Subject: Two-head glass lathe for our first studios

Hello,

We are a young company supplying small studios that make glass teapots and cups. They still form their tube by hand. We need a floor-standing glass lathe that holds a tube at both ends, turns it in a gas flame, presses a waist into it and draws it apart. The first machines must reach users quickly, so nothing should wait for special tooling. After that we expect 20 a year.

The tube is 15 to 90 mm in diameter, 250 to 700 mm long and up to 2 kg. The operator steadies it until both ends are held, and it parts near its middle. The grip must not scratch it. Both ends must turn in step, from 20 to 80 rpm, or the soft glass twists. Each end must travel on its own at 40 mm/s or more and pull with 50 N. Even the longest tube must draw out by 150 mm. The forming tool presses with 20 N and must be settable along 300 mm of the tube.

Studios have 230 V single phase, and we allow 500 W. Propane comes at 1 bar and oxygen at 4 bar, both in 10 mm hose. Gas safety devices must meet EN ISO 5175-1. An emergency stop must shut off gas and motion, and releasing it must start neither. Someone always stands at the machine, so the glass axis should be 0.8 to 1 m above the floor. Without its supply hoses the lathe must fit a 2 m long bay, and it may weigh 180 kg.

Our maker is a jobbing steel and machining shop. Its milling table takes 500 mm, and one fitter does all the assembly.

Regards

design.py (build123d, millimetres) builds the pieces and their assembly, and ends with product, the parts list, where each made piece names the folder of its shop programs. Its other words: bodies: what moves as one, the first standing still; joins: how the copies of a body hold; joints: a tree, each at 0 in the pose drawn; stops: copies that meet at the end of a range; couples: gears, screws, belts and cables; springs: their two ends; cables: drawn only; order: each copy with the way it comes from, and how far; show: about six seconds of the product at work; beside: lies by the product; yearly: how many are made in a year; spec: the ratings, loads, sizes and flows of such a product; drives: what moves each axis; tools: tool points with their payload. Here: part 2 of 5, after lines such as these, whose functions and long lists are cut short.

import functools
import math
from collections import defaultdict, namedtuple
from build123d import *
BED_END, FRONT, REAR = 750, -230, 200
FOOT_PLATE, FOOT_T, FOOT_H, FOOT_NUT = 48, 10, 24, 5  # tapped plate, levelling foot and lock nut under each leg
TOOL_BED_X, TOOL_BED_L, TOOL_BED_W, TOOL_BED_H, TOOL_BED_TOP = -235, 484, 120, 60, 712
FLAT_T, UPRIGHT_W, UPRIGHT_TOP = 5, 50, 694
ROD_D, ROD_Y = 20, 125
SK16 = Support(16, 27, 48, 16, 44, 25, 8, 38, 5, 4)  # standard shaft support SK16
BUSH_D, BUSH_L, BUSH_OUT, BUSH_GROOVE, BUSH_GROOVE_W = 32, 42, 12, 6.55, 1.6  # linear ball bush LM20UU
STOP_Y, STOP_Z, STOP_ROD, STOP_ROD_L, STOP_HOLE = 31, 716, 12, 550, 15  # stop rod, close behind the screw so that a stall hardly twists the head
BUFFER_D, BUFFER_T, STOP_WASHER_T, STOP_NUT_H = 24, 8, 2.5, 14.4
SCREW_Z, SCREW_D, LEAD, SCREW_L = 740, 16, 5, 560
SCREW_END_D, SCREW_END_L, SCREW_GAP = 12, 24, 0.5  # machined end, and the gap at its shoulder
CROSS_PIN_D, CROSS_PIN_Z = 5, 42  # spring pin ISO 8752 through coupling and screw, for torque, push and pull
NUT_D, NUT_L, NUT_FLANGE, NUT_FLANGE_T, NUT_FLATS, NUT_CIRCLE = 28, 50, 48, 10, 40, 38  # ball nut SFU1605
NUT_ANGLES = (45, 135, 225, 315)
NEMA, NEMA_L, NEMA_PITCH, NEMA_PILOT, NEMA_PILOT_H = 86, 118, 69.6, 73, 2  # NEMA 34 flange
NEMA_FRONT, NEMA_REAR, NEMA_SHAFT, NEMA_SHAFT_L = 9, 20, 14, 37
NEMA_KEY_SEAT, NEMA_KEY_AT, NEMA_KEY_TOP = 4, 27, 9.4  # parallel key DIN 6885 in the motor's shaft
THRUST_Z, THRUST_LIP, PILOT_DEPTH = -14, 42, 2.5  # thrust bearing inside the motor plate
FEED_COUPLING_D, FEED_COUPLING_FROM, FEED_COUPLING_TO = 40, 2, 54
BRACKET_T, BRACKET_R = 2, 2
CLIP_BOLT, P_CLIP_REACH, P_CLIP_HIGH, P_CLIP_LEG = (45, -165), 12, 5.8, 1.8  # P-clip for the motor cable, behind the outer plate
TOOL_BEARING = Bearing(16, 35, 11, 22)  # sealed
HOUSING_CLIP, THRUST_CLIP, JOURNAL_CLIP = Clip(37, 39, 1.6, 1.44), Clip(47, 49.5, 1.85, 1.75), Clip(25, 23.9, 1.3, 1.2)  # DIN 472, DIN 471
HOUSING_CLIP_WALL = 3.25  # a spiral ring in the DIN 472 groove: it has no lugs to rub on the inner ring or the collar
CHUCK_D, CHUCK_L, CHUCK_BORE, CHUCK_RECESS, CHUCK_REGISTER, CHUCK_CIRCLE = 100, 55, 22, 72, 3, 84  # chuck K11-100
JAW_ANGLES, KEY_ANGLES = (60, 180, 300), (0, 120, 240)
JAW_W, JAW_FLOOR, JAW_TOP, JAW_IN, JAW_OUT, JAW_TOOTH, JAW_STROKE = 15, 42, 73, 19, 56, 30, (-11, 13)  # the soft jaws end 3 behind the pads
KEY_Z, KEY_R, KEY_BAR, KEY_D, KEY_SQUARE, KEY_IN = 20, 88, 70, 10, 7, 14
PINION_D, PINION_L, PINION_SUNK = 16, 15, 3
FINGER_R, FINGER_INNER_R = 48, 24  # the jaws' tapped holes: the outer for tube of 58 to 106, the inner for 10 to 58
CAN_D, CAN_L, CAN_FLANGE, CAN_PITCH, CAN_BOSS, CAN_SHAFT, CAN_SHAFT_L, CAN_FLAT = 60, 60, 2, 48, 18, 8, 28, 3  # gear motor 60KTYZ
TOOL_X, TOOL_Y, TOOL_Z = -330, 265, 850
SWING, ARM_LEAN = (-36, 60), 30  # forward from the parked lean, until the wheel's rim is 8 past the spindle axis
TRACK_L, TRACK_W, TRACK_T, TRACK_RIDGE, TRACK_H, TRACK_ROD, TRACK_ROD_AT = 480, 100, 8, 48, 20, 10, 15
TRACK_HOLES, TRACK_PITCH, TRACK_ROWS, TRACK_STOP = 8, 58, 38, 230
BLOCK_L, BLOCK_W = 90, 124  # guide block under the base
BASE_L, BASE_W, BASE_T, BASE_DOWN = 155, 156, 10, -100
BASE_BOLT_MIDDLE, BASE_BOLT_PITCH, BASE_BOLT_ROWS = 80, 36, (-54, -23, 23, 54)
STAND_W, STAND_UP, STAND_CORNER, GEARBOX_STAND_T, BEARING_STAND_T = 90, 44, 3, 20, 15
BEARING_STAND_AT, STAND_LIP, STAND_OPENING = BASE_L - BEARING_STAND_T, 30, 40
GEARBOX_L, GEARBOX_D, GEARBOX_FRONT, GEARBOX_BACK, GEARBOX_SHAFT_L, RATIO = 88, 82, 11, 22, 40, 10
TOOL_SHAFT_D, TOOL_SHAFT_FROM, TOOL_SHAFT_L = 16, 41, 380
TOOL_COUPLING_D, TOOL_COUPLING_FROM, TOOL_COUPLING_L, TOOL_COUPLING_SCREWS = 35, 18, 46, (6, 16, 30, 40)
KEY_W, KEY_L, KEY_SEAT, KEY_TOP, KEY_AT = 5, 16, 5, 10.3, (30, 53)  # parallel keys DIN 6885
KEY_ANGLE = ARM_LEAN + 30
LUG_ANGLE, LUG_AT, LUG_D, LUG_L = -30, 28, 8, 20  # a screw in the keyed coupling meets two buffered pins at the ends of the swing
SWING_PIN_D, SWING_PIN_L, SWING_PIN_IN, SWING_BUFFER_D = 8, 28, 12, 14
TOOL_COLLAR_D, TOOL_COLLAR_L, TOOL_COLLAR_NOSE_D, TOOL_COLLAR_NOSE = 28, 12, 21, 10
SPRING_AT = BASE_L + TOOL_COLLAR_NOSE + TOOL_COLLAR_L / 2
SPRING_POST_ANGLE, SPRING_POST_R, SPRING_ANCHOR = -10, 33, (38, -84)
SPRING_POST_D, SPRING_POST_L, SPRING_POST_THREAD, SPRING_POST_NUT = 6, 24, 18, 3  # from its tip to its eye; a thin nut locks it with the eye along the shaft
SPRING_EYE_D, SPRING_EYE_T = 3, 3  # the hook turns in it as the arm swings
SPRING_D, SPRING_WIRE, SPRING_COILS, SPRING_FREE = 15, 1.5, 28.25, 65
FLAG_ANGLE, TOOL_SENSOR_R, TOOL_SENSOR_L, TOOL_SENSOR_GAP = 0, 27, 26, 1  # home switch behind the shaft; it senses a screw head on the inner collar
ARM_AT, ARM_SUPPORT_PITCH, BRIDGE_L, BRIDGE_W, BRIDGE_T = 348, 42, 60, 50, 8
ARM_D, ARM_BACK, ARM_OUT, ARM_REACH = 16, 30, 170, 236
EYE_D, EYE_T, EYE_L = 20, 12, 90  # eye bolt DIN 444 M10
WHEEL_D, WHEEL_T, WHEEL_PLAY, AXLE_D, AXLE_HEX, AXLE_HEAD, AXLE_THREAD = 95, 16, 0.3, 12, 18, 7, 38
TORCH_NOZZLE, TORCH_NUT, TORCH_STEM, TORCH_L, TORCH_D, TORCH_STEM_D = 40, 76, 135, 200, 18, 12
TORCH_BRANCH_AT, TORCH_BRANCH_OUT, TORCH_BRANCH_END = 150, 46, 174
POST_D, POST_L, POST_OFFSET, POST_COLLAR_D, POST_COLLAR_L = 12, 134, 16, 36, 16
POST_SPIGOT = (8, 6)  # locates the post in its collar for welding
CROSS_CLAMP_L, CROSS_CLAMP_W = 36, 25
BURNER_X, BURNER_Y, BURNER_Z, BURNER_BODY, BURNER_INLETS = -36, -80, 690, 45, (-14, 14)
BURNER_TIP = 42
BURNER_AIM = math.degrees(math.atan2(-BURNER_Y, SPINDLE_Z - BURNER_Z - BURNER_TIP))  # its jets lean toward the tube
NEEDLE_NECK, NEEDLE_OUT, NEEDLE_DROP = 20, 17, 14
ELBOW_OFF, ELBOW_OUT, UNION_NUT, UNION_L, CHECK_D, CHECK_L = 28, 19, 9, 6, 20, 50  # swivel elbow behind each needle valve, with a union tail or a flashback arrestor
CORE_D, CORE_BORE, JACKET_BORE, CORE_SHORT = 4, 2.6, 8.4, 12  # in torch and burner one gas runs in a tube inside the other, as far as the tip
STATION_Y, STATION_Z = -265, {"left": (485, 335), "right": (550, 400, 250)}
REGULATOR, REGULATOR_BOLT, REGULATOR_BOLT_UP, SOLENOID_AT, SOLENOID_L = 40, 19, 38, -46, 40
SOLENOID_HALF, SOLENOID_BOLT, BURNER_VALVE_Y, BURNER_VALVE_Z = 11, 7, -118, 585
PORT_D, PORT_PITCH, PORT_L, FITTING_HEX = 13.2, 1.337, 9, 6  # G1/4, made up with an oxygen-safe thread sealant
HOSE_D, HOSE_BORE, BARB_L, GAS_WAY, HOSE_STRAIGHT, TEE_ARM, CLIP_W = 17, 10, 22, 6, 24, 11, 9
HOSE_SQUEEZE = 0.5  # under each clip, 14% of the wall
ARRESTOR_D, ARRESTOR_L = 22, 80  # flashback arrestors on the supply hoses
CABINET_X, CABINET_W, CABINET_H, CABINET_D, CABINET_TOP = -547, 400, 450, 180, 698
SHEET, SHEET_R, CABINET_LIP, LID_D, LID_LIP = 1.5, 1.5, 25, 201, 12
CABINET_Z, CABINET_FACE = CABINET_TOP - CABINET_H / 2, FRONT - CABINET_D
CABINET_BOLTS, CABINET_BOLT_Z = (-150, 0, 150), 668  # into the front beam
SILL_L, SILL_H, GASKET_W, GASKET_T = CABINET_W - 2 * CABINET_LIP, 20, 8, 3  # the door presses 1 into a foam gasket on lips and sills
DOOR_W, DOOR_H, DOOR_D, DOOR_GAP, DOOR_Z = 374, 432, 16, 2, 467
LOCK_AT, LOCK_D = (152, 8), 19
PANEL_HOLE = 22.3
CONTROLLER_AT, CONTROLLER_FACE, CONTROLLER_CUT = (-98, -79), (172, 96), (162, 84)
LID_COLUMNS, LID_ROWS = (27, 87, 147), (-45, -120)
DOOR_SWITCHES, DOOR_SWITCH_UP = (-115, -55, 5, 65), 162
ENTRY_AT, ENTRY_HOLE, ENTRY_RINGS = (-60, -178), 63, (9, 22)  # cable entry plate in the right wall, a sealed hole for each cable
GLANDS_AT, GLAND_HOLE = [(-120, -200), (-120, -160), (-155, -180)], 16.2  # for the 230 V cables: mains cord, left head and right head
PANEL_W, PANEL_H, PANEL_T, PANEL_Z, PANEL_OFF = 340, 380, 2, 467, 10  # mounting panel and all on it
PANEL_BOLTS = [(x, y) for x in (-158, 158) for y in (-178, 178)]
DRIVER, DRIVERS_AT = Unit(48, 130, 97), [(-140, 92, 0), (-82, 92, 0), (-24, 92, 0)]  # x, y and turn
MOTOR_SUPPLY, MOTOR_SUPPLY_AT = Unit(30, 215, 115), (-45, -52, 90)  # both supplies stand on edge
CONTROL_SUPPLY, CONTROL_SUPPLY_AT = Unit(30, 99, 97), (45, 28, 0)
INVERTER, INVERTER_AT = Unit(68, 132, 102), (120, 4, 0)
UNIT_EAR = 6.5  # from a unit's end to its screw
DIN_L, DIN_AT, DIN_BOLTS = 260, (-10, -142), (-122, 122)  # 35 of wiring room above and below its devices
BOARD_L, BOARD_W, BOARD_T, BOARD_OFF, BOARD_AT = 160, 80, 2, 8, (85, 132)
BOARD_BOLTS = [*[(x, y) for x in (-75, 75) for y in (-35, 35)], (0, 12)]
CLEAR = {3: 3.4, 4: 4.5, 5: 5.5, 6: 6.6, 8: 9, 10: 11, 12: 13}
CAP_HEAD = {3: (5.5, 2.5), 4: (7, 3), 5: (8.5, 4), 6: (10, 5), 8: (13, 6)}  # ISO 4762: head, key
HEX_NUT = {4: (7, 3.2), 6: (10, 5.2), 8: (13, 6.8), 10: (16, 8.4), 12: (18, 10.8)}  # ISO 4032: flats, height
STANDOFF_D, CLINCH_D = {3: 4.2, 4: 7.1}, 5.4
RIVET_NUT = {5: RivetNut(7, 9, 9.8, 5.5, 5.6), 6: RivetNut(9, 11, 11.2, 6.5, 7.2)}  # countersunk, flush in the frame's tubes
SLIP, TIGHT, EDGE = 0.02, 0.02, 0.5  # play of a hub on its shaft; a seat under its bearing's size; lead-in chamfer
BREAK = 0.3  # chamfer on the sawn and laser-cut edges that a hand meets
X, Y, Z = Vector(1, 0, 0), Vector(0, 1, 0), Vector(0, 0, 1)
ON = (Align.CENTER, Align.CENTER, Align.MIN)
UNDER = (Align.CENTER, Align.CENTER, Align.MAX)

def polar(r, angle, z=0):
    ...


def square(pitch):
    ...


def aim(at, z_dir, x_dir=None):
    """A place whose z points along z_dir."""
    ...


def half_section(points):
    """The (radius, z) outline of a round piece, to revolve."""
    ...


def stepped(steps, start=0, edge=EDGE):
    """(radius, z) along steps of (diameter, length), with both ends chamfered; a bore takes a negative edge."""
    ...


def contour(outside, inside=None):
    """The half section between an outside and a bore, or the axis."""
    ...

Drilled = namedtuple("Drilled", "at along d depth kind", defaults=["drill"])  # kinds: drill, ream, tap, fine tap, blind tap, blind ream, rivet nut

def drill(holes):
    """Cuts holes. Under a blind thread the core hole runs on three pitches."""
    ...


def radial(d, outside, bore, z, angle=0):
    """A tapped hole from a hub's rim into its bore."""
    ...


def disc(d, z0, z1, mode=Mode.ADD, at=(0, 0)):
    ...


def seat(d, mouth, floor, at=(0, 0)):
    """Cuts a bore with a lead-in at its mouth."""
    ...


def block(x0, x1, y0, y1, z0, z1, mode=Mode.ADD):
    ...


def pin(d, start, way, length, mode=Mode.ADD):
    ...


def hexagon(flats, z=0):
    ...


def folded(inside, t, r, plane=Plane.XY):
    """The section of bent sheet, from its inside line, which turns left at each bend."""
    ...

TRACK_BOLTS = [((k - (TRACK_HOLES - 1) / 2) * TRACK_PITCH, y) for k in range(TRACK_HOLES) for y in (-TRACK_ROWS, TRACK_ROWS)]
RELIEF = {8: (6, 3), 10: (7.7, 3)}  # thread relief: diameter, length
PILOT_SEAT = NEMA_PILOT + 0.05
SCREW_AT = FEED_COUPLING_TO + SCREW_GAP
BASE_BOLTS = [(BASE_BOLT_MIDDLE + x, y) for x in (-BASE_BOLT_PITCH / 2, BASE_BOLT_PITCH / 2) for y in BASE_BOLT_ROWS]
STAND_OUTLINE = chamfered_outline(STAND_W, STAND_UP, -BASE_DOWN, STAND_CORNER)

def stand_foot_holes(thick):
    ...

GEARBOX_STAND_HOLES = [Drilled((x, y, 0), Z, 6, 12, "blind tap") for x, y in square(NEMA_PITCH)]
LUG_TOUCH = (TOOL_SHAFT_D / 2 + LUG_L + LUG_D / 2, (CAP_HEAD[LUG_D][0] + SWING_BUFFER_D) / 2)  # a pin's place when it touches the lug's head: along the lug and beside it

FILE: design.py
SWING_PINS = [Drilled(polar(LUG_TOUCH[0], LUG_ANGLE + end, GEARBOX_STAND_T) + polar(LUG_TOUCH[1], LUG_ANGLE + end + side), -Z, SWING_PIN_D, SWING_PIN_IN + 0.5, "blind ream")
              for end, side in zip(SWING, (-90, 90))]


def make_gearbox_stand():
    with BuildPart() as stand:
        with BuildSketch():
            Polygon(*STAND_OUTLINE, align=None)
        extrude(amount=GEARBOX_STAND_T)
        Hole(STAND_OPENING / 2)
        seat(PILOT_SEAT, 0, PILOT_DEPTH)
        drill(GEARBOX_STAND_HOLES + SWING_PINS + stand_foot_holes(GEARBOX_STAND_T))
    return stand.part


TOOL_SENSOR_AT = polar(TOOL_SENSOR_R, FLAG_ANGLE + SWING[0])
BEARING_STAND_HOLES = [Drilled((*SPRING_ANCHOR, BEARING_STAND_T), -Z, 6, BEARING_STAND_T, "tap"), Drilled(TOOL_SENSOR_AT + Z * BEARING_STAND_T, -Z, 8, BEARING_STAND_T, "fine tap")]


def make_bearing_stand():
    with BuildPart() as stand:
        with BuildSketch():
            Polygon(*STAND_OUTLINE, align=None)
        extrude(amount=BEARING_STAND_T)
        Hole(STAND_LIP / 2)
        seat(TOOL_BEARING.outside - TIGHT, BEARING_STAND_T, BEARING_STAND_T - TOOL_BEARING.width)
        drill(BEARING_STAND_HOLES + stand_foot_holes(BEARING_STAND_T))
    return stand.part


TOOL_COUPLING_OUTSIDE = stepped([(TOOL_COUPLING_D, TOOL_COUPLING_L)])
TOOL_COUPLING_INSIDE = stepped([(TOOL_SHAFT_D + SLIP, TOOL_COUPLING_L)], edge=-EDGE)
TOOL_COUPLING_HOLES = [radial(5, TOOL_COUPLING_D, TOOL_SHAFT_D, z, 90) for z in TOOL_COUPLING_SCREWS]
LUG_HOLE = radial(LUG_D, TOOL_COUPLING_D, TOOL_SHAFT_D, LUG_AT - TOOL_COUPLING_FROM, LUG_ANGLE - KEY_ANGLE)


def make_tool_coupling():
    with BuildPart() as coupling:
        revolve(contour(TOOL_COUPLING_OUTSIDE, TOOL_COUPLING_INSIDE), Axis.Z)
        block(0, KEY_TOP, -KEY_W / 2, KEY_W / 2, 0, TOOL_COUPLING_L, Mode.SUBTRACT)
        drill([*TOOL_COUPLING_HOLES, LUG_HOLE])
    return coupling.part


def key_seat(z, floor=KEY_SEAT):
    with BuildSketch(Plane(origin=(floor, 0, z), x_dir=Z, z_dir=X)) as slot:
        SlotOverall(KEY_L, KEY_W)
    return slot.sketch


TOOL_SHAFT_OUTSIDE = stepped([(TOOL_SHAFT_D, TOOL_SHAFT_L)], edge=0.8)
TOOL_SHAFT_KEY = KEY_AT[1] - TOOL_SHAFT_FROM


def make_tool_shaft():
    with BuildPart() as shaft:
        revolve(contour(TOOL_SHAFT_OUTSIDE), Axis.Z)
        extrude(key_seat(TOOL_SHAFT_KEY), amount=KEY_W, mode=Mode.SUBTRACT)
    return shaft.part


TOOL_COLLAR_OUTSIDE = stepped([(TOOL_COLLAR_NOSE_D, TOOL_COLLAR_NOSE), (TOOL_COLLAR_D, TOOL_COLLAR_L)])
TOOL_COLLAR_INSIDE = stepped([(TOOL_SHAFT_D + SLIP, TOOL_COLLAR_NOSE + TOOL_COLLAR_L)], edge=-EDGE)
TOOL_COLLAR_HOLES = [radial(6, TOOL_COLLAR_D, TOOL_SHAFT_D, TOOL_COLLAR_NOSE + TOOL_COLLAR_L / 2, a) for a in (0, 140)]


def make_tool_collar():
    with BuildPart() as collar:
        revolve(contour(TOOL_COLLAR_OUTSIDE, TOOL_COLLAR_INSIDE), Axis.Z)
        drill(TOOL_COLLAR_HOLES)
    return collar.part


BRIDGE_BOLTS = [(x, y) for x in (-ARM_SUPPORT_PITCH / 2, ARM_SUPPORT_PITCH / 2) for y in (-SK16.pitch / 2, SK16.pitch / 2)] + [(-SK16.pitch / 2, 0), (SK16.pitch / 2, 0)]
BRIDGE_HOLES = [Drilled((x, y, BRIDGE_T), -Z, SK16.bolt, BRIDGE_T, "tap") for x, y in BRIDGE_BOLTS]


def make_bridge_plate():
    with BuildPart() as plate:
        Box(BRIDGE_L, BRIDGE_W, BRIDGE_T, align=ON)
        drill(BRIDGE_HOLES)
    return plate.part


ARM_OUTSIDE = stepped([(ARM_D, ARM_BACK + ARM_OUT)], -ARM_BACK)
ARM_HOLES = [Drilled((0, 0, ARM_OUT), -Z, 10, 27, "blind tap")]


def make_tool_arm():
    with BuildPart() as arm:
        revolve(contour(ARM_OUTSIDE), Axis.Z)
        drill(ARM_HOLES)
    return arm.part


AXLE_SEAT = WHEEL_T + 2 * WHEEL_PLAY
AXLE_OUTSIDE = [(AXLE_D / 2 - 0.05, 0), *stepped([(AXLE_D - 0.1, AXLE_SEAT), RELIEF[10], (10, AXLE_THREAD - RELIEF[10][1])], edge=1)[2:]]


def make_wheel_axle():
    with BuildPart() as axle:
        extrude(hexagon(AXLE_HEX), amount=-AXLE_HEAD)
        revolve(contour(AXLE_OUTSIDE), Axis.Z)
    return axle.part


SPRING_HOOK = 3.1 + SPRING_WIRE / 2  # the lower hook, a half loop, lies round an M6 screw; the upper lies in the post's eye
SPRING_ENDS = (polar(SPRING_POST_R, SPRING_POST_ANGLE, SPRING_AT), Vector(*SPRING_ANCHOR, SPRING_AT))
SPRING_L = (SPRING_ENDS[1] - SPRING_ENDS[0]).length + SPRING_HOOK


def make_arm_spring():
    with BuildPart() as spring:
        Cylinder(SPRING_D / 2, SPRING_L, align=ON)
        Hole(SPRING_D / 2 - SPRING_WIRE)
        pin(7, Z * SPRING_HOOK - Y * SPRING_D, Y, 2 * SPRING_D, Mode.SUBTRACT)  # the lower hook's eye
        last_coil, back = SPRING_L - (SPRING_D - 2 * SPRING_WIRE), (SPRING_D - SPRING_WIRE) / 2
        disc(SPRING_D, last_coil, SPRING_L, Mode.SUBTRACT)
        block(-SPRING_WIRE / 2, SPRING_WIRE / 2, back - SPRING_WIRE / 2, back + SPRING_WIRE / 2, last_coil, SPRING_L)  # the upper hook, across the lower
        pin(SPRING_WIRE, (0, back, SPRING_L - SPRING_WIRE / 2), -Y, SPRING_D - 2 * SPRING_WIRE)
    return spring.part


# ================================================================ Torch holder
POST_COLLAR_OUTSIDE = stepped([(POST_COLLAR_D, POST_COLLAR_L)], -POST_COLLAR_L / 2)
POST_COLLAR_INSIDE = stepped([(ROD_D + 0.2, POST_COLLAR_L)], -POST_COLLAR_L / 2, -EDGE)
POST_COLLAR_HOLES = [radial(POST_SPIGOT[0] + 0.1, POST_COLLAR_D, ROD_D, 0)._replace(kind="drill"), radial(6, POST_COLLAR_D, ROD_D, 0, 110)]


def make_post_collar():
    with BuildPart() as collar:
        revolve(contour(POST_COLLAR_OUTSIDE, POST_COLLAR_INSIDE), Axis.Z)
        drill(POST_COLLAR_HOLES)
    return collar.part


POST_OUTSIDE = stepped([POST_SPIGOT, (POST_D, POST_L)], -POST_SPIGOT[1], 0.8)


def make_torch_post():
    with BuildPart() as post:
        revolve(contour(POST_OUTSIDE), Axis.Z)
    return post.part


CROSS_CLAMP_HOLES = [
    Drilled((-POST_OFFSET / 2, CROSS_CLAMP_W / 2, 0), -Y, POST_D + 0.1, CROSS_CLAMP_W),
    Drilled((POST_OFFSET / 2, 0, CROSS_CLAMP_W / 2), -Z, TORCH_STEM_D + 0.1, CROSS_CLAMP_W),
    Drilled((-POST_OFFSET / 2, 0, -CROSS_CLAMP_W / 2), Z, 6, CROSS_CLAMP_W / 2 - 3, "tap"),
    Drilled((POST_OFFSET / 2, CROSS_CLAMP_W / 2, 0), -Y, 6, CROSS_CLAMP_W / 2 - 3, "tap")]


def make_cross_clamp():
    with BuildPart() as clamp:
        Box(CROSS_CLAMP_L, CROSS_CLAMP_W, CROSS_CLAMP_W)
        drill(CROSS_CLAMP_HOLES)
    return clamp.part


# ================================================================ Cabinet: folded sheet, welded and powder coated
WALL_H = CABINET_H - 2 * SHEET
WALL_BACK_HOLES = [*[(x, CABINET_BOLT_Z - CABINET_Z, CLEAR[6]) for x in CABINET_BOLTS], *[(x, PANEL_Z + z - CABINET_Z, STANDOFF_D[4]) for x, z in PANEL_BOLTS]]
WALL_SIDE_HOLES = [(*ENTRY_AT, ENTRY_HOLE), *[(*at, GLAND_HOLE) for at in GLANDS_AT]]


def make_cabinet_wall():
    side, back, face, lip = CABINET_W / 2 - SHEET, -SHEET, SHEET - CABINET_D, CABINET_W / 2 - CABINET_LIP
    with BuildPart() as wall:
        extrude(folded([(lip, face), (side, face), (side, back), (-side, back), (-side, face), (-lip, face)], SHEET, SHEET_R), amount=WALL_H / 2, both=True)
        drill([Drilled((x, 0, z), -Y, d, SHEET) for x, z, d in WALL_BACK_HOLES] + [Drilled((CABINET_W / 2, y, z), -X, d, SHEET) for y, z, d in WALL_SIDE_HOLES])
    return wall.part


LID_HOLES = [(x, y) for y in LID_ROWS for x in LID_COLUMNS]


def lid_section():
    return folded([(0, -SHEET), (SHEET - LID_D, -SHEET), (SHEET - LID_D, -LID_LIP)], SHEET, SHEET_R, Plane.YZ)


def make_cabinet_lid():
    with BuildPart() as lid:
        extrude(lid_section(), amount=CABINET_W / 2, both=True)
        chamfer(set(lid.faces().sort_by(SortBy.AREA)[:4].edges()), BREAK)  # round the blank's four cut faces
        with Locations(*LID_HOLES):
            Hole(PANEL_HOLE / 2)
        with BuildSketch():
            with Locations(CONTROLLER_AT):
                RectangleRounded(*CONTROLLER_CUT, 1)
        extrude(amount=-SHEET, mode=Mode.SUBTRACT)
    return lid.part


def floor_outline():
    with BuildSketch() as outline:
        RectangleRounded(CABINET_W, CABINET_D, SHEET + SHEET_R)
    return outline.sketch


def make_cabinet_floor():
    with BuildPart() as floor:
        extrude(floor_outline(), amount=SHEET)
        chamfer(floor.faces().filter_by(Plane.XY).edges(), BREAK)
    return floor.part


def sill_outline():
    with BuildSketch() as outline:
        Rectangle(SILL_L, SILL_H)
    return outline.sketch


def make_cabinet_sill():
    with BuildPart() as sill:
        extrude(sill_outline(), amount=SHEET)
    return sill.part


DOOR_HOLES = [*[(x, DOOR_SWITCH_UP, PANEL_HOLE) for x in DOOR_SWITCHES], (*LOCK_AT, LOCK_D + 0.2)]
DOOR_NOTCH = SHEET + SHEET_R  # the flanges stop this far from each corner


def make_cabinet_door():
    with BuildPart() as door:
        for plane, half, span in ((Plane.XZ, DOOR_W / 2, DOOR_H / 2), (Plane.YZ, DOOR_H / 2, DOOR_W / 2)):
            inside = [(half - SHEET, -DOOR_D), (half - SHEET, -SHEET), (SHEET - half, -SHEET), (SHEET - half, -DOOR_D)]
            extrude(folded(inside, SHEET, SHEET_R, plane), amount=span - DOOR_NOTCH, both=True)
        drill([Drilled((x, y, 0), -Z, d, SHEET) for x, y, d in DOOR_HOLES])
    return door.part


def on_unit(at, x, y):
    """A point of a driver or supply, on the panel."""
    return tuple(Vector(at[:2]) + Vector(x, y).rotate(Axis.Z, at[2]))[:2]


def ears(unit):
    return [side * (unit.high / 2 + UNIT_EAR) for side in (-1, 1)]


PANEL_UNITS = [*[("Stepper driver", DRIVER, at) for at in DRIVERS_AT], ("Motor supply", MOTOR_SUPPLY, MOTOR_SUPPLY_AT), ("Control supply", CONTROL_SUPPLY, CONTROL_SUPPLY_AT),
               ("Spindle inverter", INVERTER, INVERTER_AT)]
EARTH_AT = (145, -110)
PANEL_NUTS = [*[on_unit(at, 0, y) for _, unit, at in PANEL_UNITS for y in ears(unit)], *[(DIN_AT[0] + x, DIN_AT[1]) for x in DIN_BOLTS], EARTH_AT]
PANEL_HOLES = [*[(x, y, CLEAR[4]) for x, y in PANEL_BOLTS], *[(BOARD_AT[0] + x, BOARD_AT[1] + y, STANDOFF_D[3]) for x, y in BOARD_BOLTS], *[(x, y, CLINCH_D) for x, y in PANEL_NUTS]]


def panel_outline():
    with BuildSketch() as outline:
        RectangleRounded(PANEL_W, PANEL_H, 3)
    return outline.sketch


def make_mounting_panel():
    with BuildPart() as panel:
        extrude(panel_outline(), amount=-PANEL_T)
        drill([Drilled((x, y, 0), -Z, d, PANEL_T) for x, y, d in PANEL_HOLES])
    return panel.part


BOARD_HOLE = 3.2


def make_relay_board():
    with BuildPart() as board:
        Box(BOARD_L, BOARD_W, BOARD_T, align=ON)
        with Locations(*BOARD_BOLTS):
            Hole(BOARD_HOLE / 2)
    return board.part


# ================================================================ Bought: fasteners and bearings
def make_cap_screw(d, length):
    head, key = CAP_HEAD[d]
    with BuildPart() as screw:
        revolve(contour(stepped([(d, length), (head, d)], -length, d / 10)), Axis.Z)
        extrude(hexagon(key, d), amount=-0.55 * d, mode=Mode.SUBTRACT)
    return screw.part


def make_set_screw(d, length):
    with BuildPart() as screw:
        revolve(contour(stepped([(d, length)], -length, d / 10)), Axis.Z)
        extrude(hexagon(d / 2), amount=-d / 2, mode=Mode.SUBTRACT)
    return screw.part


def make_spring_pin():
    with BuildPart() as tube:  # ISO 8752, as fitted
        revolve(contour(stepped([(CROSS_PIN_D, FEED_COUPLING_D)], -FEED_COUPLING_D)), Axis.Z)
        Hole(CROSS_PIN_D / 2 - 1)
        block(-0.3, 0.3, 0, CROSS_PIN_D, -FEED_COUPLING_D, 0, Mode.SUBTRACT)
    return tube.part


def make_spring_post():
    r = SPRING_POST_D / 2
    with BuildPart() as post:
        revolve(contour(stepped([(SPRING_POST_D, SPRING_POST_L + r)], -SPRING_POST_L)), Axis.Z)
        for side in (-1, 1):
            block(*sorted((side * SPRING_EYE_T / 2, side * r)), -r, r, SPRING_POST_THREAD - SPRING_POST_L, r, Mode.SUBTRACT)
        pin(SPRING_EYE_D, (-r, 0, 0), X, SPRING_POST_D, Mode.SUBTRACT)
    return post.part


def make_stop_nut():
    flats, high = HEX_NUT[STOP_ROD]
    with BuildPart() as nut:  # ISO 7040, with its nylon insert
        add(make_nut(STOP_ROD))
        revolve(contour([(0.47 * flats, high), (0.47 * flats, STOP_NUT_H - 1.2), (0.4 * flats, STOP_NUT_H)], [(STOP_ROD / 2, high), (STOP_ROD / 2, STOP_NUT_H)]), Axis.Z)
    return nut.part


def make_rivet_nut(d):
    nut = RIVET_NUT[d]
    with BuildPart() as body:  # as set, without the collar that folds behind the wall
        revolve(contour([(nut.hole / 2 - 0.4, -nut.length), (nut.hole / 2, 0.4 - nut.length), (nut.hole / 2, (nut.hole - nut.head) / 2), (nut.head / 2, 0)],
                        [(d / 2, -nut.length), (d / 2, nut.thread - nut.length), (nut.neck / 2, nut.thread - nut.length), (nut.neck / 2, 0)]), Axis.Z)
    return body.part


def make_clinch_nut():
    with BuildPart() as nut:
        revolve(contour([(CLINCH_D / 2, -0.9), (CLINCH_D / 2, 0), (3.95, 0), (3.95, 2)], [(2, -0.9), (2, 2)]), Axis.Z)
    return nut.part


def make_p_clip():
    with BuildPart() as clip:  # band and rubber lining as one
        pin(2 * P_CLIP_HIGH, (0, -6, P_CLIP_HIGH), Y, 12)
        block(-0.5, P_CLIP_REACH + 6, -6, 6, 0, P_CLIP_LEG)
        pin(7, (0, -6, P_CLIP_HIGH), Y, 12, Mode.SUBTRACT)
        disc(5.3, 0, P_CLIP_LEG, Mode.SUBTRACT, (P_CLIP_REACH, 0))
    return clip.part


def make_nut(d, flats=None, high=None):
    flats, high = (flats, high) if flats else HEX_NUT[d]
    with BuildPart() as nut:
        extrude(hexagon(flats), amount=high)
        revolve(contour(stepped([(1.16 * flats, high)], edge=min(0.08 * flats, high / 4)), [(d / 2, 0), (d / 2, high)]), Axis.Z, mode=Mode.INTERSECT)
    return nut.part


def make_round(d, length, start=0, bore=0):
    """Rods, dowels, sleeves and standoffs."""
    with BuildPart() as piece:
        if bore:
            disc(d, start, start + length)
            disc(bore, start, start + length, Mode.SUBTRACT)
        else:
            revolve(contour(stepped([(d, length)], start)), Axis.Z)
    return piece.part


def make_inner_ring(size):
    with BuildPart() as ring:
        revolve(contour([(size.inner_ring / 2, 0), (size.inner_ring / 2, size.width)], stepped([(size.bore, size.width)], edge=-0.3)), Axis.Z)
    return ring.part


def make_outer_ring(size):
    with BuildPart() as ring:
        revolve(contour(stepped([(size.outside, size.width)], edge=0.3)), Axis.Z)
        Hole(size.inner_ring / 2 + 0.1)
        for z in (0, size.width - 0.3):  # the shields lie below the faces
            disc(size.outside - size.inner_ring + size.bore, z, z + 0.3, Mode.SUBTRACT)
    return ring.part


def make_circlip(size):
    way = 1 if size.groove < size.seat else -1  # on a shaft, or in a bore
    far = size.groove / 2 + way * size.seat / 11
    with BuildPart() as clip:
        with BuildSketch():
            Circle(max(far, size.groove / 2))
            Circle(min(far, size.groove / 2), mode=Mode.SUBTRACT)
            Polygon((0, 0), polar(size.seat, -14), polar(size.seat, 14), align=None, mode=Mode.SUBTRACT)
        extrude(amount=-size.thick)
    return clip.part


def make_spiral_ring():
    size = HOUSING_CLIP
    with BuildPart() as ring:  # two turns of flat wire as one
        disc(size.groove, -size.thick, 0)
        Hole(size.groove / 2 - HOUSING_CLIP_WALL)
        with BuildSketch(Plane.XY.offset(-size.thick)):  # between its ends lies one turn only
            Polygon((0, 0), polar(size.seat, -14), polar(size.seat, 14), align=None)
        extrude(amount=size.thick / 2, mode=Mode.SUBTRACT)
    return ring.part


def make_parallel_key():
    with BuildPart() as key:
        extrude(key_seat(0), amount=KEY_W)
    return key.part


def make_levelling_foot():
    with BuildPart() as foot:
        revolve(contour([(20, -FOOT_H), (20, 4 - FOOT_H), (9, -8), (5, -6), (5, 39), (4, 40)]), Axis.Z)
        extrude(hexagon(13), amount=-6)
    return foot.part


# ================================================================ Bought: guides and drives
def pinch_at(size):
    """Where a shaft support's pinch screw bears."""
    return Vector(size.pinch + 0.5 - size.tower / 2, (size.high - size.centre + size.bore / 2) / 2, 0)


def make_shaft_support(size):
    half, at = size.thick / 2, pinch_at(size)
    with BuildPart() as support:
        block(-size.width / 2, size.width / 2, -size.centre, size.foot - size.centre, -half, half)
        block(-size.tower / 2, size.tower / 2, -size.centre, size.high - size.centre, -half, half)
        Hole(size.bore / 2)
        block(-0.75, 0.75, 0, size.high, -half, half, Mode.SUBTRACT)
        drill([Drilled(at, -X, CAP_HEAD[size.pinch][0] + 0.4, size.tower), Drilled(at, X, CLEAR[size.pinch], -at.X), Drilled((0, at.Y, 0), X, size.pinch, size.tower / 2)])
        drill([Drilled((x, -size.centre, 0), Y, CLEAR[size.bolt], size.foot) for x in (-size.pitch / 2, size.pitch / 2)])
    return support.part


def make_linear_bush():
    with BuildPart() as bush:
        revolve(contour(stepped([(BUSH_D, BUSH_L)]), [(ROD_D / 2 + 0.02, 0), (ROD_D / 2 + 0.02, BUSH_L)]), Axis.Z)
        for z in (BUSH_GROOVE - BUSH_GROOVE_W / 2, BUSH_L - BUSH_GROOVE - BUSH_GROOVE_W / 2):  # retaining grooves
            revolve(half_section([(15.25, z), (BUSH_D, z), (BUSH_D, z + BUSH_GROOVE_W), (15.25, z + BUSH_GROOVE_W)]), Axis.Z, mode=Mode.SUBTRACT)
    return bush.part


def make_ball_screw():
    r = SCREW_D / 2
    with BuildPart() as groove:
        sweep(half_section([(r - 1.4, -0.7), (r + 0.4, -1.8), (r + 0.4, 1.8), (r - 1.4, 0.7)]), Edge.make_helix(LEAD, LEAD, r), is_frenet=True)
    with BuildPart() as screw:
        revolve(contour(stepped([(SCREW_END_D, SCREW_END_L), (SCREW_D, SCREW_L)], -SCREW_END_L)), Axis.Z)
        pin(CROSS_PIN_D, (0, -r, CROSS_PIN_Z - SCREW_AT), Y, SCREW_D, Mode.SUBTRACT)
        with Locations(*[(0, 0, (k + 0.5) * LEAD) for k in range(SCREW_L // LEAD - 1)]):
            add(groove.part, mode=Mode.SUBTRACT)
    return screw.part


def make_ball_nut():
    with BuildPart() as nut:
        with BuildSketch():
            Circle(NUT_FLANGE / 2)
            Rectangle(NUT_FLANGE, NUT_FLATS, mode=Mode.INTERSECT)
        extrude(amount=-NUT_FLANGE_T)
        disc(NUT_D - SLIP, 0, NUT_L - NUT_FLANGE_T)
        Hole(SCREW_D / 2 + 0.03)
        drill([Drilled(polar(NUT_CIRCLE / 2, a), -Z, CLEAR[5], NUT_FLANGE_T) for a in (0, 180, *NUT_ANGLES)])
    return nut.part


def nema_outline(z, channels):
    """The 86 mm square; behind the flange its corners are cut back for the screws."""
    with BuildSketch(Plane.XY.offset(z)) as outline:
        Rectangle(NEMA, NEMA)
        chamfer(outline.vertices(), 4)
        if channels:
            with PolarLocations(NEMA_PITCH / math.sqrt(2), 4, 45):
                Circle(7, mode=Mode.SUBTRACT)
                Rectangle(NEMA, 14, align=(Align.MIN, Align.CENTER), mode=Mode.SUBTRACT)
    return outline.sketch


def make_stepper_flange():
    with BuildPart() as flange:
        extrude(nema_outline(0, False), amount=-NEMA_FRONT)
        disc(NEMA_PILOT, 0, NEMA_PILOT_H)
        Hole(NEMA_SHAFT / 2 + 0.05)
        drill([Drilled((x, y, 0), -Z, 6.5, NEMA_FRONT) for x, y in square(NEMA_PITCH)])
    return flange.part


def make_stepper_end_cap():
    with BuildPart() as cap:
        extrude(nema_outline(-NEMA_L, True), amount=NEMA_REAR)
        disc(NEMA_SHAFT + 0.1, 5 - NEMA_L, NEMA_REAR - NEMA_L, Mode.SUBTRACT)
    return cap.part


def make_stepper_stator():
    with BuildPart() as stator:
        extrude(nema_outline(-NEMA_FRONT, True), amount=NEMA_FRONT + NEMA_REAR - NEMA_L)
        Hole(26.2)
    return stator.part


def make_stepper_rotor():
    with BuildPart() as rotor:
        revolve(contour(stepped([(NEMA_SHAFT, NEMA_REAR - 5), (52, NEMA_L - NEMA_FRONT - NEMA_REAR - 0.2), (NEMA_SHAFT, NEMA_SHAFT_L + NEMA_FRONT + 0.1)], 5.1 - NEMA_L)), Axis.Z)
        extrude(key_seat(NEMA_KEY_AT, NEMA_KEY_SEAT), amount=KEY_W, mode=Mode.SUBTRACT)
    return rotor.part


GEARBOX_HOLES = [Drilled((x, y, -GEARBOX_L), Z, 6, 14) for x, y in square(NEMA_PITCH)]
CARRIER_AT = -42


def make_gearbox_case():
    with BuildPart() as case:
        extrude(nema_outline(0, False), amount=-GEARBOX_FRONT)
        extrude(nema_outline(-GEARBOX_L, False), amount=GEARBOX_BACK)
        disc(GEARBOX_D, -GEARBOX_L, 0)
        disc(NEMA_PILOT, 0, NEMA_PILOT_H)
        revolve(half_section([(GEARBOX_D / 2 - 0.6, -22), (GEARBOX_D, -22), (GEARBOX_D, -21), (GEARBOX_D / 2 - 0.6, -21)]), Axis.Z, mode=Mode.SUBTRACT)  # seam of the ring gear
        disc(PILOT_SEAT, -GEARBOX_L, PILOT_DEPTH - GEARBOX_L, Mode.SUBTRACT)
        disc(30.1, -GEARBOX_L, CARRIER_AT, Mode.SUBTRACT)
        disc(62, CARRIER_AT, -20, Mode.SUBTRACT)
        disc(25.1, -20, NEMA_PILOT_H, Mode.SUBTRACT)
        drill(GEARBOX_HOLES + [Drilled((x, y, 0), -Z, CLEAR[6], GEARBOX_FRONT) for x, y in square(NEMA_PITCH)])
    return case.part


def make_gearbox_sun():
    with BuildPart() as sun:
        disc(30, 6 - GEARBOX_L, CARRIER_AT - 1)
        disc(8, CARRIER_AT - 1, CARRIER_AT + 16)
        disc(NEMA_SHAFT, -GEARBOX_L, NEMA_SHAFT_L + 1 - GEARBOX_L, Mode.SUBTRACT)
    return sun.part


def make_gearbox_output():
    with BuildPart() as output:
        revolve(contour(stepped([(61, -20.2 - CARRIER_AT), (25, 20.1 + NEMA_PILOT_H), (TOOL_SHAFT_D, GEARBOX_SHAFT_L - NEMA_PILOT_H)], CARRIER_AT + 0.1)), Axis.Z)
        disc(8.4, CARRIER_AT, CARRIER_AT + 17, Mode.SUBTRACT)
        extrude(key_seat(KEY_AT[0]), amount=KEY_W, mode=Mode.SUBTRACT)
    return output.part


def make_gear_motor():
    with BuildPart() as motor:
        revolve(contour(stepped([(CAN_D, CAN_L)], -CAN_L, 1.5)), Axis.Z)
        with BuildSketch():
            RectangleRounded(CAN_D, CAN_D, 4)
        extrude(amount=-CAN_FLANGE)
        disc(CAN_BOSS, 0, 4)
        disc(CAN_SHAFT + 0.1, -20, 4, Mode.SUBTRACT)
        drill([Drilled((x, y, 0), -Z, CLEAR[4], CAN_FLANGE) for x, y in square(CAN_PITCH)])
    return motor.part


def make_gear_motor_shaft():
    with BuildPart() as shaft:
        revolve(contour(stepped([(CAN_SHAFT, CAN_SHAFT_L + 19.9)], -19.9)), Axis.Z)
        block(CAN_FLAT, CAN_SHAFT, -CAN_SHAFT, CAN_SHAFT, 7, CAN_SHAFT_L, Mode.SUBTRACT)
    return shaft.part


def make_motor_terminals():
    with BuildPart() as strip:
        block(-5, 13, 24, 39, -48, -18)
        for z in (-43, -33, -23):
            for x in (-1, 9):
                pin(7, (x, 39, z), Y, 6)
                pin(4, (x, 41, z), Y, 4, Mode.SUBTRACT)
        disc(CAN_D, -CAN_L, 0, Mode.SUBTRACT)
    return strip.part


def make_motor_capacitor():
    with BuildPart() as capacitor:
        block(-18, -6, 20, 38, -46, -20)
        fillet(capacitor.edges().filter_by(Axis.Z), 2)
        disc(CAN_D, -CAN_L, 0, Mode.SUBTRACT)
    return capacitor.part


def make_motor_plug():
    with BuildPart() as plug:
        Box(44, 22, 30)
        fillet(plug.edges().filter_by(Axis.Y), 6)
    return plug.part


def make_plug_latches():
    with BuildPart() as latches:
        Box(50, 16, 35)
        fillet(latches.edges().filter_by(Axis.Y), 8)
        block(-9, 9, -8, 8, 0, 18, Mode.SUBTRACT)
        add(make_motor_plug(), mode=Mode.SUBTRACT)
    return latches.part


def make_proximity_switch(d, length):
    return make_round(d, length, -length)


CHUCK_HOLES = [Drilled(polar(CHUCK_CIRCLE / 2, a), Z, 8, 16) for a in JAW_ANGLES]
JAW_HOLES = [Drilled((r, 0, JAW_TOP), -Z, 8, 14) for r in (FINGER_R, FINGER_INNER_R)]


def make_chuck_body():
    with BuildPart() as slot:
        block(0, CHUCK_D, -JAW_W / 2, JAW_W / 2, JAW_FLOOR, CHUCK_L)
        for side in (-1, 1):  # the ribs that guide the jaw
            block(0, CHUCK_D, side * 6 - 1.5, side * 6 + 1.5, JAW_FLOOR + 5, JAW_FLOOR + 9, Mode.SUBTRACT)
        block(JAW_TOOTH - 3 + JAW_STROKE[0], JAW_TOOTH + 3 + JAW_STROKE[1], -3.1, 3.1, JAW_FLOOR - 3, JAW_FLOOR)  # the scroll's reach
    with BuildPart() as body:
        revolve(contour(stepped([(CHUCK_D, CHUCK_L)], edge=1), [(CHUCK_RECESS / 2 + EDGE, 0), (CHUCK_RECESS / 2, EDGE), (CHUCK_RECESS / 2, CHUCK_REGISTER + 0.5), (CHUCK_BORE / 2, CHUCK_REGISTER + 0.5), (CHUCK_BORE / 2, CHUCK_L)]), Axis.Z)
        with PolarLocations(0, 3, JAW_ANGLES[0]):
            add(slot.part, mode=Mode.SUBTRACT)
        drill(CHUCK_HOLES + [Drilled(polar(CHUCK_D / 2, a, KEY_Z), polar(-1, a), d, depth) for a in KEY_ANGLES for d, depth in ((20, PINION_SUNK), (PINION_D, PINION_SUNK + PINION_L))])
    return body.part


def make_chuck_jaw():
    half = JAW_W / 2 - 0.04
    with BuildPart() as jaw:
        with BuildSketch(Plane.XY.offset(JAW_FLOOR + 0.04)):
            Polygon((JAW_IN, -5), (JAW_IN + 2, -half), (JAW_OUT, -half), (JAW_OUT, half), (JAW_IN + 2, half), (JAW_IN, 5), align=None)
        extrude(amount=JAW_TOP - JAW_FLOOR - 0.04)
        for side in (-1, 1):
            block(0, CHUCK_D, side * 6 - 1.55, side * 6 + 1.55, JAW_FLOOR + 4.96, JAW_FLOOR + 9.04, Mode.SUBTRACT)
        block(JAW_TOOTH - 3, JAW_TOOTH + 3, -3, 3, JAW_FLOOR - 2.8, JAW_FLOOR + 1)
        drill(JAW_HOLES)
    return jaw.part


def make_chuck_pinion():
    with BuildPart() as pinion:  # its teeth and the scroll are left out
        disc(PINION_D, CHUCK_D / 2 - PINION_SUNK - PINION_L, CHUCK_D / 2 - PINION_SUNK)
        with Locations((0, 0, CHUCK_D / 2)):
            Box(KEY_SQUARE + 2 * SLIP, KEY_SQUARE + 2 * SLIP, KEY_IN, align=UNDER, mode=Mode.SUBTRACT)
    return pinion.part


def make_chuck_key():
    with BuildPart() as key:
        with Locations((0, 0, CHUCK_D / 2)):
            Box(KEY_SQUARE, KEY_SQUARE, KEY_IN, align=UNDER)
        disc(KEY_D, CHUCK_D / 2, KEY_R + 7)
        pin(KEY_D - 3, (-KEY_BAR / 2, 0, KEY_R), X, KEY_BAR)
    return key.part

def track_section(play):
    with BuildSketch(Plane.YZ) as ridge:
        Rectangle(TRACK_RIDGE + 2 * play, TRACK_H + play, align=(Align.CENTER, Align.MIN))
        with Locations((-TRACK_RIDGE / 2, TRACK_ROD_AT - 1), (TRACK_RIDGE / 2, TRACK_ROD_AT - 1)):
            Circle(TRACK_ROD / 2 + play)
    return ridge.sketch


TRACK_STOPS = [Drilled((x, 0, TRACK_H), -Z, 5, 12) for x in (-TRACK_STOP, TRACK_STOP)]
BLOCK_TOP = TOOL_Z + BASE_DOWN - BASE_T - TOOL_BED_TOP
BLOCK_HOLES = [Drilled((x - BASE_BOLT_MIDDLE, y, BLOCK_TOP), -Z, 5, BLOCK_TOP - TRACK_H) for x, y in BASE_BOLTS]
CLAMP_HOLE = Drilled((0, BLOCK_W / 2, TRACK_ROD_AT - 1), -Y, 6, (BLOCK_W - TRACK_RIDGE - TRACK_ROD) / 2 + 1)


def make_tool_track():
    with BuildPart() as track:
        Box(TRACK_L, TRACK_W, TRACK_T, align=ON)
        extrude(track_section(0), amount=TRACK_L / 2, both=True)
        with Locations(*[(x, y, TRACK_T) for x, y in TRACK_BOLTS]):
            CounterBoreHole(CLEAR[5] / 2, 4.6, 5.2, TRACK_T)
        drill(TRACK_STOPS)
    return track.part


def make_tool_block():
    with BuildPart() as carriage:
        block(-BLOCK_L / 2, BLOCK_L / 2, -BLOCK_W / 2, BLOCK_W / 2, TRACK_T + 1, BLOCK_TOP)
        extrude(track_section(0.05), amount=BLOCK_L / 2, both=True, mode=Mode.SUBTRACT)
        drill([*BLOCK_HOLES, CLAMP_HOLE])
    return carriage.part


def make_clamp_knob():
    with BuildPart() as knob:
        revolve(contour(stepped([(6, 60), (12, 8), (25, 9)], -60)), Axis.Z)
        with Locations((0, 0, 8)):
            with PolarLocations(14, 6):
                Cylinder(4, 9, align=ON, mode=Mode.SUBTRACT)
    return knob.part


def make_eye_bolt():
    with BuildPart() as bolt:
        pin(EYE_D, (-EYE_T / 2, 0, 0), X, EYE_T)
        revolve(contour(stepped([(10, EYE_L)], -EYE_L, 1)), Axis.Z)
        pin(10.1, (-EYE_T / 2, 0, 0), X, EYE_T, Mode.SUBTRACT)
    return bolt.part


def make_graphite_wheel():
    with BuildPart() as wheel:
        revolve(contour(stepped([(WHEEL_D, WHEEL_T)], edge=1), stepped([(AXLE_D, WHEEL_T)], edge=-EDGE)), Axis.Z)
    return wheel.part


# ================================================================ Bought: burners, valves and hoses
def barb(start, way):
    """A tail for 10 mm hose, with its passage; its ridges are left out."""
    pin(HOSE_BORE, start, way, BARB_L)
    pin(GAS_WAY, start, way, BARB_L, Mode.SUBTRACT)


def make_torch_body():
    bend = TORCH_BRANCH_END - TORCH_BRANCH_AT - 6
    with BuildLine(Plane.XZ) as branch:
        FilletPolyline((0, -TORCH_BRANCH_AT), (TORCH_BRANCH_OUT, -TORCH_BRANCH_AT), (TORCH_BRANCH_OUT, -TORCH_BRANCH_END), radius=bend)
    with BuildPart() as torch:
        revolve(contour(stepped([(TORCH_D, TORCH_L - TORCH_STEM), (TORCH_STEM_D, TORCH_STEM - TORCH_NUT + 14)], -TORCH_L, 1)), Axis.Z)
        for d, mode in ((HOSE_BORE, Mode.ADD), (GAS_WAY, Mode.SUBTRACT)):
            with BuildSketch(Plane(origin=(0, 0, -TORCH_BRANCH_AT), z_dir=X)):
                Circle(d / 2)
            sweep(path=branch.line, mode=mode)
        disc(JACKET_BORE, 4 - TORCH_L, 0, Mode.SUBTRACT)
        disc(CORE_D, 4 - TORCH_L, -CORE_SHORT)
        disc(CORE_BORE, -TORCH_L, 0, Mode.SUBTRACT)
        barb((0, 0, -TORCH_L), -Z)
        barb((TORCH_BRANCH_OUT, 0, -TORCH_BRANCH_END), -Z)
    return torch.part


def make_torch_nut():
    with BuildPart() as nut:
        extrude(hexagon(19, 8 - TORCH_NUT), amount=TORCH_NUT - TORCH_NOZZLE - 8)
        disc(17, -TORCH_NUT, 8 - TORCH_NUT)
        disc(TORCH_STEM_D, -TORCH_NUT, 0, Mode.SUBTRACT)
    return nut.part


def make_torch_nozzle():
    with BuildPart() as nozzle:
        revolve(contour([(TORCH_STEM_D / 2, 14 - TORCH_NUT), (TORCH_STEM_D / 2, -10), (4.5, 0)], [(JACKET_BORE / 2, 14 - TORCH_NUT), (JACKET_BORE / 2, -10), (2.5, 0)]), Axis.Z)
    return nozzle.part


def make_burner_body():
    with BuildPart() as burner:
        block(-11, 11, -22, 22, -BURNER_BODY, -BRACKET_T)
        disc(12, -BRACKET_T, 36)
        pin(14, (0, -22, -25), -Y, 8)
        with Locations(aim((0, -30, -25), -Y)):
            add(make_nut(10))
        disc(JACKET_BORE, 20 - BURNER_BODY, 36, Mode.SUBTRACT)
        for y, z in zip(BURNER_INLETS, (12 - BURNER_BODY, 25 - BURNER_BODY)):  # propane goes into the tube, oxygen round it
            disc(GAS_WAY, -BURNER_BODY, z + 4, Mode.SUBTRACT, (0, y))
            pin(GAS_WAY - 1, (0, 0, z), Y * math.copysign(1, y), abs(y), Mode.SUBTRACT)
            barb((0, y, -BURNER_BODY), -Z)
        disc(CORE_D, 20 - BURNER_BODY, 37)
        disc(CORE_BORE, 11 - BURNER_BODY, 37, Mode.SUBTRACT)
    return burner.part


def make_burner_head():
    tip = Pos(0, 0, BURNER_TIP) * Rot(-BURNER_AIM, 0, 0)
    with BuildPart() as head:
        revolve(contour([(8, 26), (12, 34), (12, 42), (10, 44)]), Axis.Z)
        extrude(tip * hexagon(13), amount=9)
        disc(12, 26, 36, Mode.SUBTRACT)
        disc(GAS_WAY + 4, 36, BURNER_TIP - 1, Mode.SUBTRACT)
        with Locations(tip):
            with PolarLocations(2.6, 5):
                disc(1.8, -3.5, 9, Mode.SUBTRACT)
    return head.part


def make_arrestor():
    with BuildPart() as arrestor:  # check valve and sintered filter left out
        revolve(contour(stepped([(ARRESTOR_D, ARRESTOR_L - 20), (14, 6)], 0, 2)), Axis.Z)
        extrude(hexagon(19, ARRESTOR_L - 16), amount=16)
        Hole(GAS_WAY / 2)
        barb((0, 0, 0), -Z)
    return arrestor.part


def make_needle_valve():
    with BuildPart() as valve:
        extrude(hexagon(17), amount=5)
        disc(PORT_D, -NEEDLE_NECK, 0)
        disc(15, 5, 28)
        extrude(hexagon(14, 28), amount=7)
        disc(6, 35, 40)
        pin(13, (0, 0, NEEDLE_OUT), -Y, NEEDLE_DROP)
        disc(GAS_WAY, -NEEDLE_NECK, NEEDLE_OUT + 5, Mode.SUBTRACT)
        pin(GAS_WAY - 1, (0, 0, NEEDLE_OUT), -Y, NEEDLE_DROP, Mode.SUBTRACT)
        barb((0, -NEEDLE_DROP, NEEDLE_OUT), -Y)
    return valve.part


def union_nut():
    """A G1/4 swivel nut, with its seat on z = 0."""
    extrude(hexagon(17, -UNION_NUT), amount=UNION_NUT + 2)
    disc(PORT_D, -UNION_NUT, 0, Mode.SUBTRACT)


def make_swivel_elbow():
    with BuildPart() as elbow:
        union_nut()
        disc(15, 2, ELBOW_OFF + 8)
        pin(PORT_D, (0, 0, ELBOW_OFF), X, ELBOW_OUT)
        disc(GAS_WAY, 0, ELBOW_OFF + 4, Mode.SUBTRACT)
        pin(GAS_WAY - 1, (0, 0, ELBOW_OFF), X, ELBOW_OUT, Mode.SUBTRACT)
    return elbow.part


def make_union_tail(d, length):
    """A plain tail, or an arrestor, whose check valve and sintered filter are left out."""
    with BuildPart() as tail:
        union_nut()
        revolve(contour(stepped([(d, length - 2)], 2)), Axis.Z)
        disc(GAS_WAY, 0, length, Mode.SUBTRACT)
        barb((0, 0, length), Z)
    return tail.part


def make_needle_knob():
    with BuildPart() as knob:
        revolve(contour(stepped([(24, 10)], 37, 1.5)), Axis.Z)
        with PolarLocations(13, 10):
            disc(4, 37, 47, Mode.SUBTRACT)
        disc(6, 37, 40, Mode.SUBTRACT)
        disc(15, 46, 47, Mode.SUBTRACT)
        extrude(hexagon(7, 46), amount=3)
    return knob.part


def gas_ports(length):
    return [Drilled((side * length / 2, 0, 0), -side * X, PORT_D, PORT_L + 2) for side in (-1, 1)]


def make_regulator():
    wall = FRONT - FLAT_T - STATION_Y
    with BuildPart() as regulator:
        with BuildSketch(Plane.XY.offset(-14)) as plan:
            Rectangle(REGULATOR, REGULATOR)
            chamfer(plan.vertices(), 6)
        extrude(amount=30)
        disc(30, -24, 26)
        revolve(contour([(15, 26), (13.5, 56), (11.5, 58)]), Axis.Z)  # setting knob
        block(-UPRIGHT_W / 2, UPRIGHT_W / 2, -18, wall, 16, 18)  # its bracket
        block(-UPRIGHT_W / 2, UPRIGHT_W / 2, wall - 2, wall, 16, REGULATOR_BOLT_UP + 7)
        drill([*gas_ports(REGULATOR), Drilled((-REGULATOR / 2, 0, 0), X, GAS_WAY, REGULATOR), Drilled((0, -REGULATOR / 2, 0), Y, 9.7, 8)])
        drill([Drilled((x, wall, REGULATOR_BOLT_UP), -Y, CLEAR[5], 2) for x in (-REGULATOR_BOLT, REGULATOR_BOLT)])
    return regulator.part


def make_regulator_ring():
    with BuildPart() as ring:
        disc(38, 18, 25)
        Hole(15)
        with PolarLocations(19.5, 12):
            Hole(1.5)
    return ring.part


def make_gauge():
    with BuildPart() as gauge:
        disc(9.7, -7, 4)
        extrude(hexagon(12, 4), amount=6)
        revolve(contour(stepped([(41, 23)], 10, 1.5)), Axis.Z)
        disc(36, 31, 33, Mode.SUBTRACT)
    return gauge.part


def make_gauge_window():
    return make_round(36, 2, 31)


SOLENOID_HOLES = [Drilled((0, y, -SOLENOID_HALF), Z, 4, 9) for y in (-SOLENOID_BOLT, SOLENOID_BOLT)]


def make_solenoid_body():
    with BuildPart() as body:
        block(-SOLENOID_L / 2, SOLENOID_L / 2, -SOLENOID_HALF, SOLENOID_HALF, -SOLENOID_HALF, SOLENOID_HALF)
        disc(32, 6, 17)
        disc(14, 17, 57)
        extrude(hexagon(13, 57), amount=5)
        disc(8, 62, 66)
        drill([*gas_ports(SOLENOID_L), *SOLENOID_HOLES, Drilled((-SOLENOID_L / 2, 0, 0), X, 2.5, SOLENOID_L)])
    return body.part


def make_solenoid_coil():
    with BuildPart() as coil:
        revolve(contour(stepped([(41, 40)], 17, 2), [(7, 17), (7, 57)]), Axis.Z)
    return coil.part


def make_hose_tail():
    with BuildPart() as tail:
        extrude(hexagon(17), amount=FITTING_HEX)
        disc(PORT_D, -PORT_L, 0)
        Hole(GAS_WAY / 2)
        barb((0, 0, FITTING_HEX), Z)
    return tail.part


def make_nipple():
    with BuildPart() as nipple:
        extrude(hexagon(14), amount=FITTING_HEX)
        disc(PORT_D, -PORT_L, FITTING_HEX + PORT_L)
        Hole(GAS_WAY / 2)
    return nipple.part


def tee_ways(angle):
    """Run, run back, and the branch at that angle to the run back."""
    return Z, -Z, -Z.rotate(Axis.Y, -angle)


def make_hose_tee(arm, angle):
    branch = tee_ways(angle)[2]
    with BuildPart() as tee:
        pin(13, (0, 0, -arm), Z, 2 * arm)
        pin(12, (0, 0, 0), branch, arm)
        pin(GAS_WAY, (0, 0, -arm), Z, 2 * arm, Mode.SUBTRACT)
        pin(GAS_WAY - 1, (0, 0, 0), branch, arm, Mode.SUBTRACT)
        for way in tee_ways(angle):
            barb(way * arm, way)
    return tee.part


def make_hose_clip():
    with BuildPart() as clip:
        Cylinder(HOSE_D / 2 - HOSE_SQUEEZE + 0.7, CLIP_W)
        block(-3, 3, 0, 10, -3, 3)
        pin(8, (-7, 12.4, 0), X, 14)
        pin(6.6, (-7, 12.4, 0), X, 14, Mode.SUBTRACT)
        Hole(HOSE_D / 2 - HOSE_SQUEEZE)
    return clip.part


def make_clip_key():
    with BuildPart() as key:
        pin(6.6, (-7, 12.4, 0), X, 14)
        pin(8, (7, 12.4, 0), X, 14)
        with BuildSketch(Plane.XZ.offset(-14.4)):
            Polygon((17, -4), (28, -12), (38, -10), (38, 10), (28, 12), (17, 4), align=None)
        extrude(amount=4)
    return key.part


Port = namedtuple("Port", "copy at way key beyond")  # a hose tail: its piece, shoulder, direction, the way its clip's key points, and how the key gets there


def hose_path(start, middle, end):
    """Straight over each tail, and in pairs of arcs through the middle points."""
    points = [start.at + start.way * HOSE_STRAIGHT, *map(Vector, middle), end.at + end.way * HOSE_STRAIGHT]
    legs = [b - a for a, b in zip(points, points[1:])]
    ways = [start.way, *[(a / a.length ** 2 + b / b.length ** 2).normalized() for a, b in zip(legs, legs[1:])], -end.way]
    with BuildLine() as path:
        if not middle:
            Line(start.at, end.at)
        else:
            Line(start.at, points[0])
            for a, leg, u, v in zip(points, legs, ways, ways[1:]):
                along = leg.dot(u + v)
                reach = leg.length ** 2 / (along + math.sqrt(along ** 2 + 2 * (1 - u.dot(v)) * leg.length ** 2))
                meet = a + (leg + (u - v) * reach) / 2
                TangentArc(a, meet, tangent=u)
                TangentArc(a + leg, meet, tangent=-v)
            Line(points[-1], end.at)
    return Wire(path.edges())


def make_hose(start, middle, end):
    path = hose_path(start, middle, end)
    with BuildPart() as hose:
        with BuildSketch(Plane(origin=start.at, z_dir=start.way)):
            Circle(HOSE_D / 2)
            Circle(HOSE_BORE / 2, mode=Mode.SUBTRACT)
        sweep(path=path)
    return hose.part


# ================================================================ Bought: controls
def make_switch_barrel():
    with BuildPart() as barrel:
        revolve(contour([(11, -18), (11, 0), (14.75, 0), (14.75, 9), (13, 11)]), Axis.Z)
        disc(23, 5, 11, Mode.SUBTRACT)
    return barrel.part


def make_contact_block():
    with BuildPart() as contacts:
        disc(28, -14, -SHEET)
        block(-15, 15, -20, 20, -24, -14)
        for x in (-10, 10):
            block(x - 4.8, x + 4.8, -19, 19, -50, -24)
        disc(22, -18, 0, Mode.SUBTRACT)
        drill([Drilled((x, y, -50), Z, 6, 3) for x in (-10, 10) for y in (-13, 13)])
    return contacts.part


def make_button_cap():
    return make_round(22.8, 7, 5)


def make_selector_handle():
    with BuildPart() as handle:
        disc(23, 5, 15)
        with BuildSketch(Plane.XY.offset(15)):
            SlotOverall(27, 7, rotation=90)
        extrude(amount=12)
    return handle.part
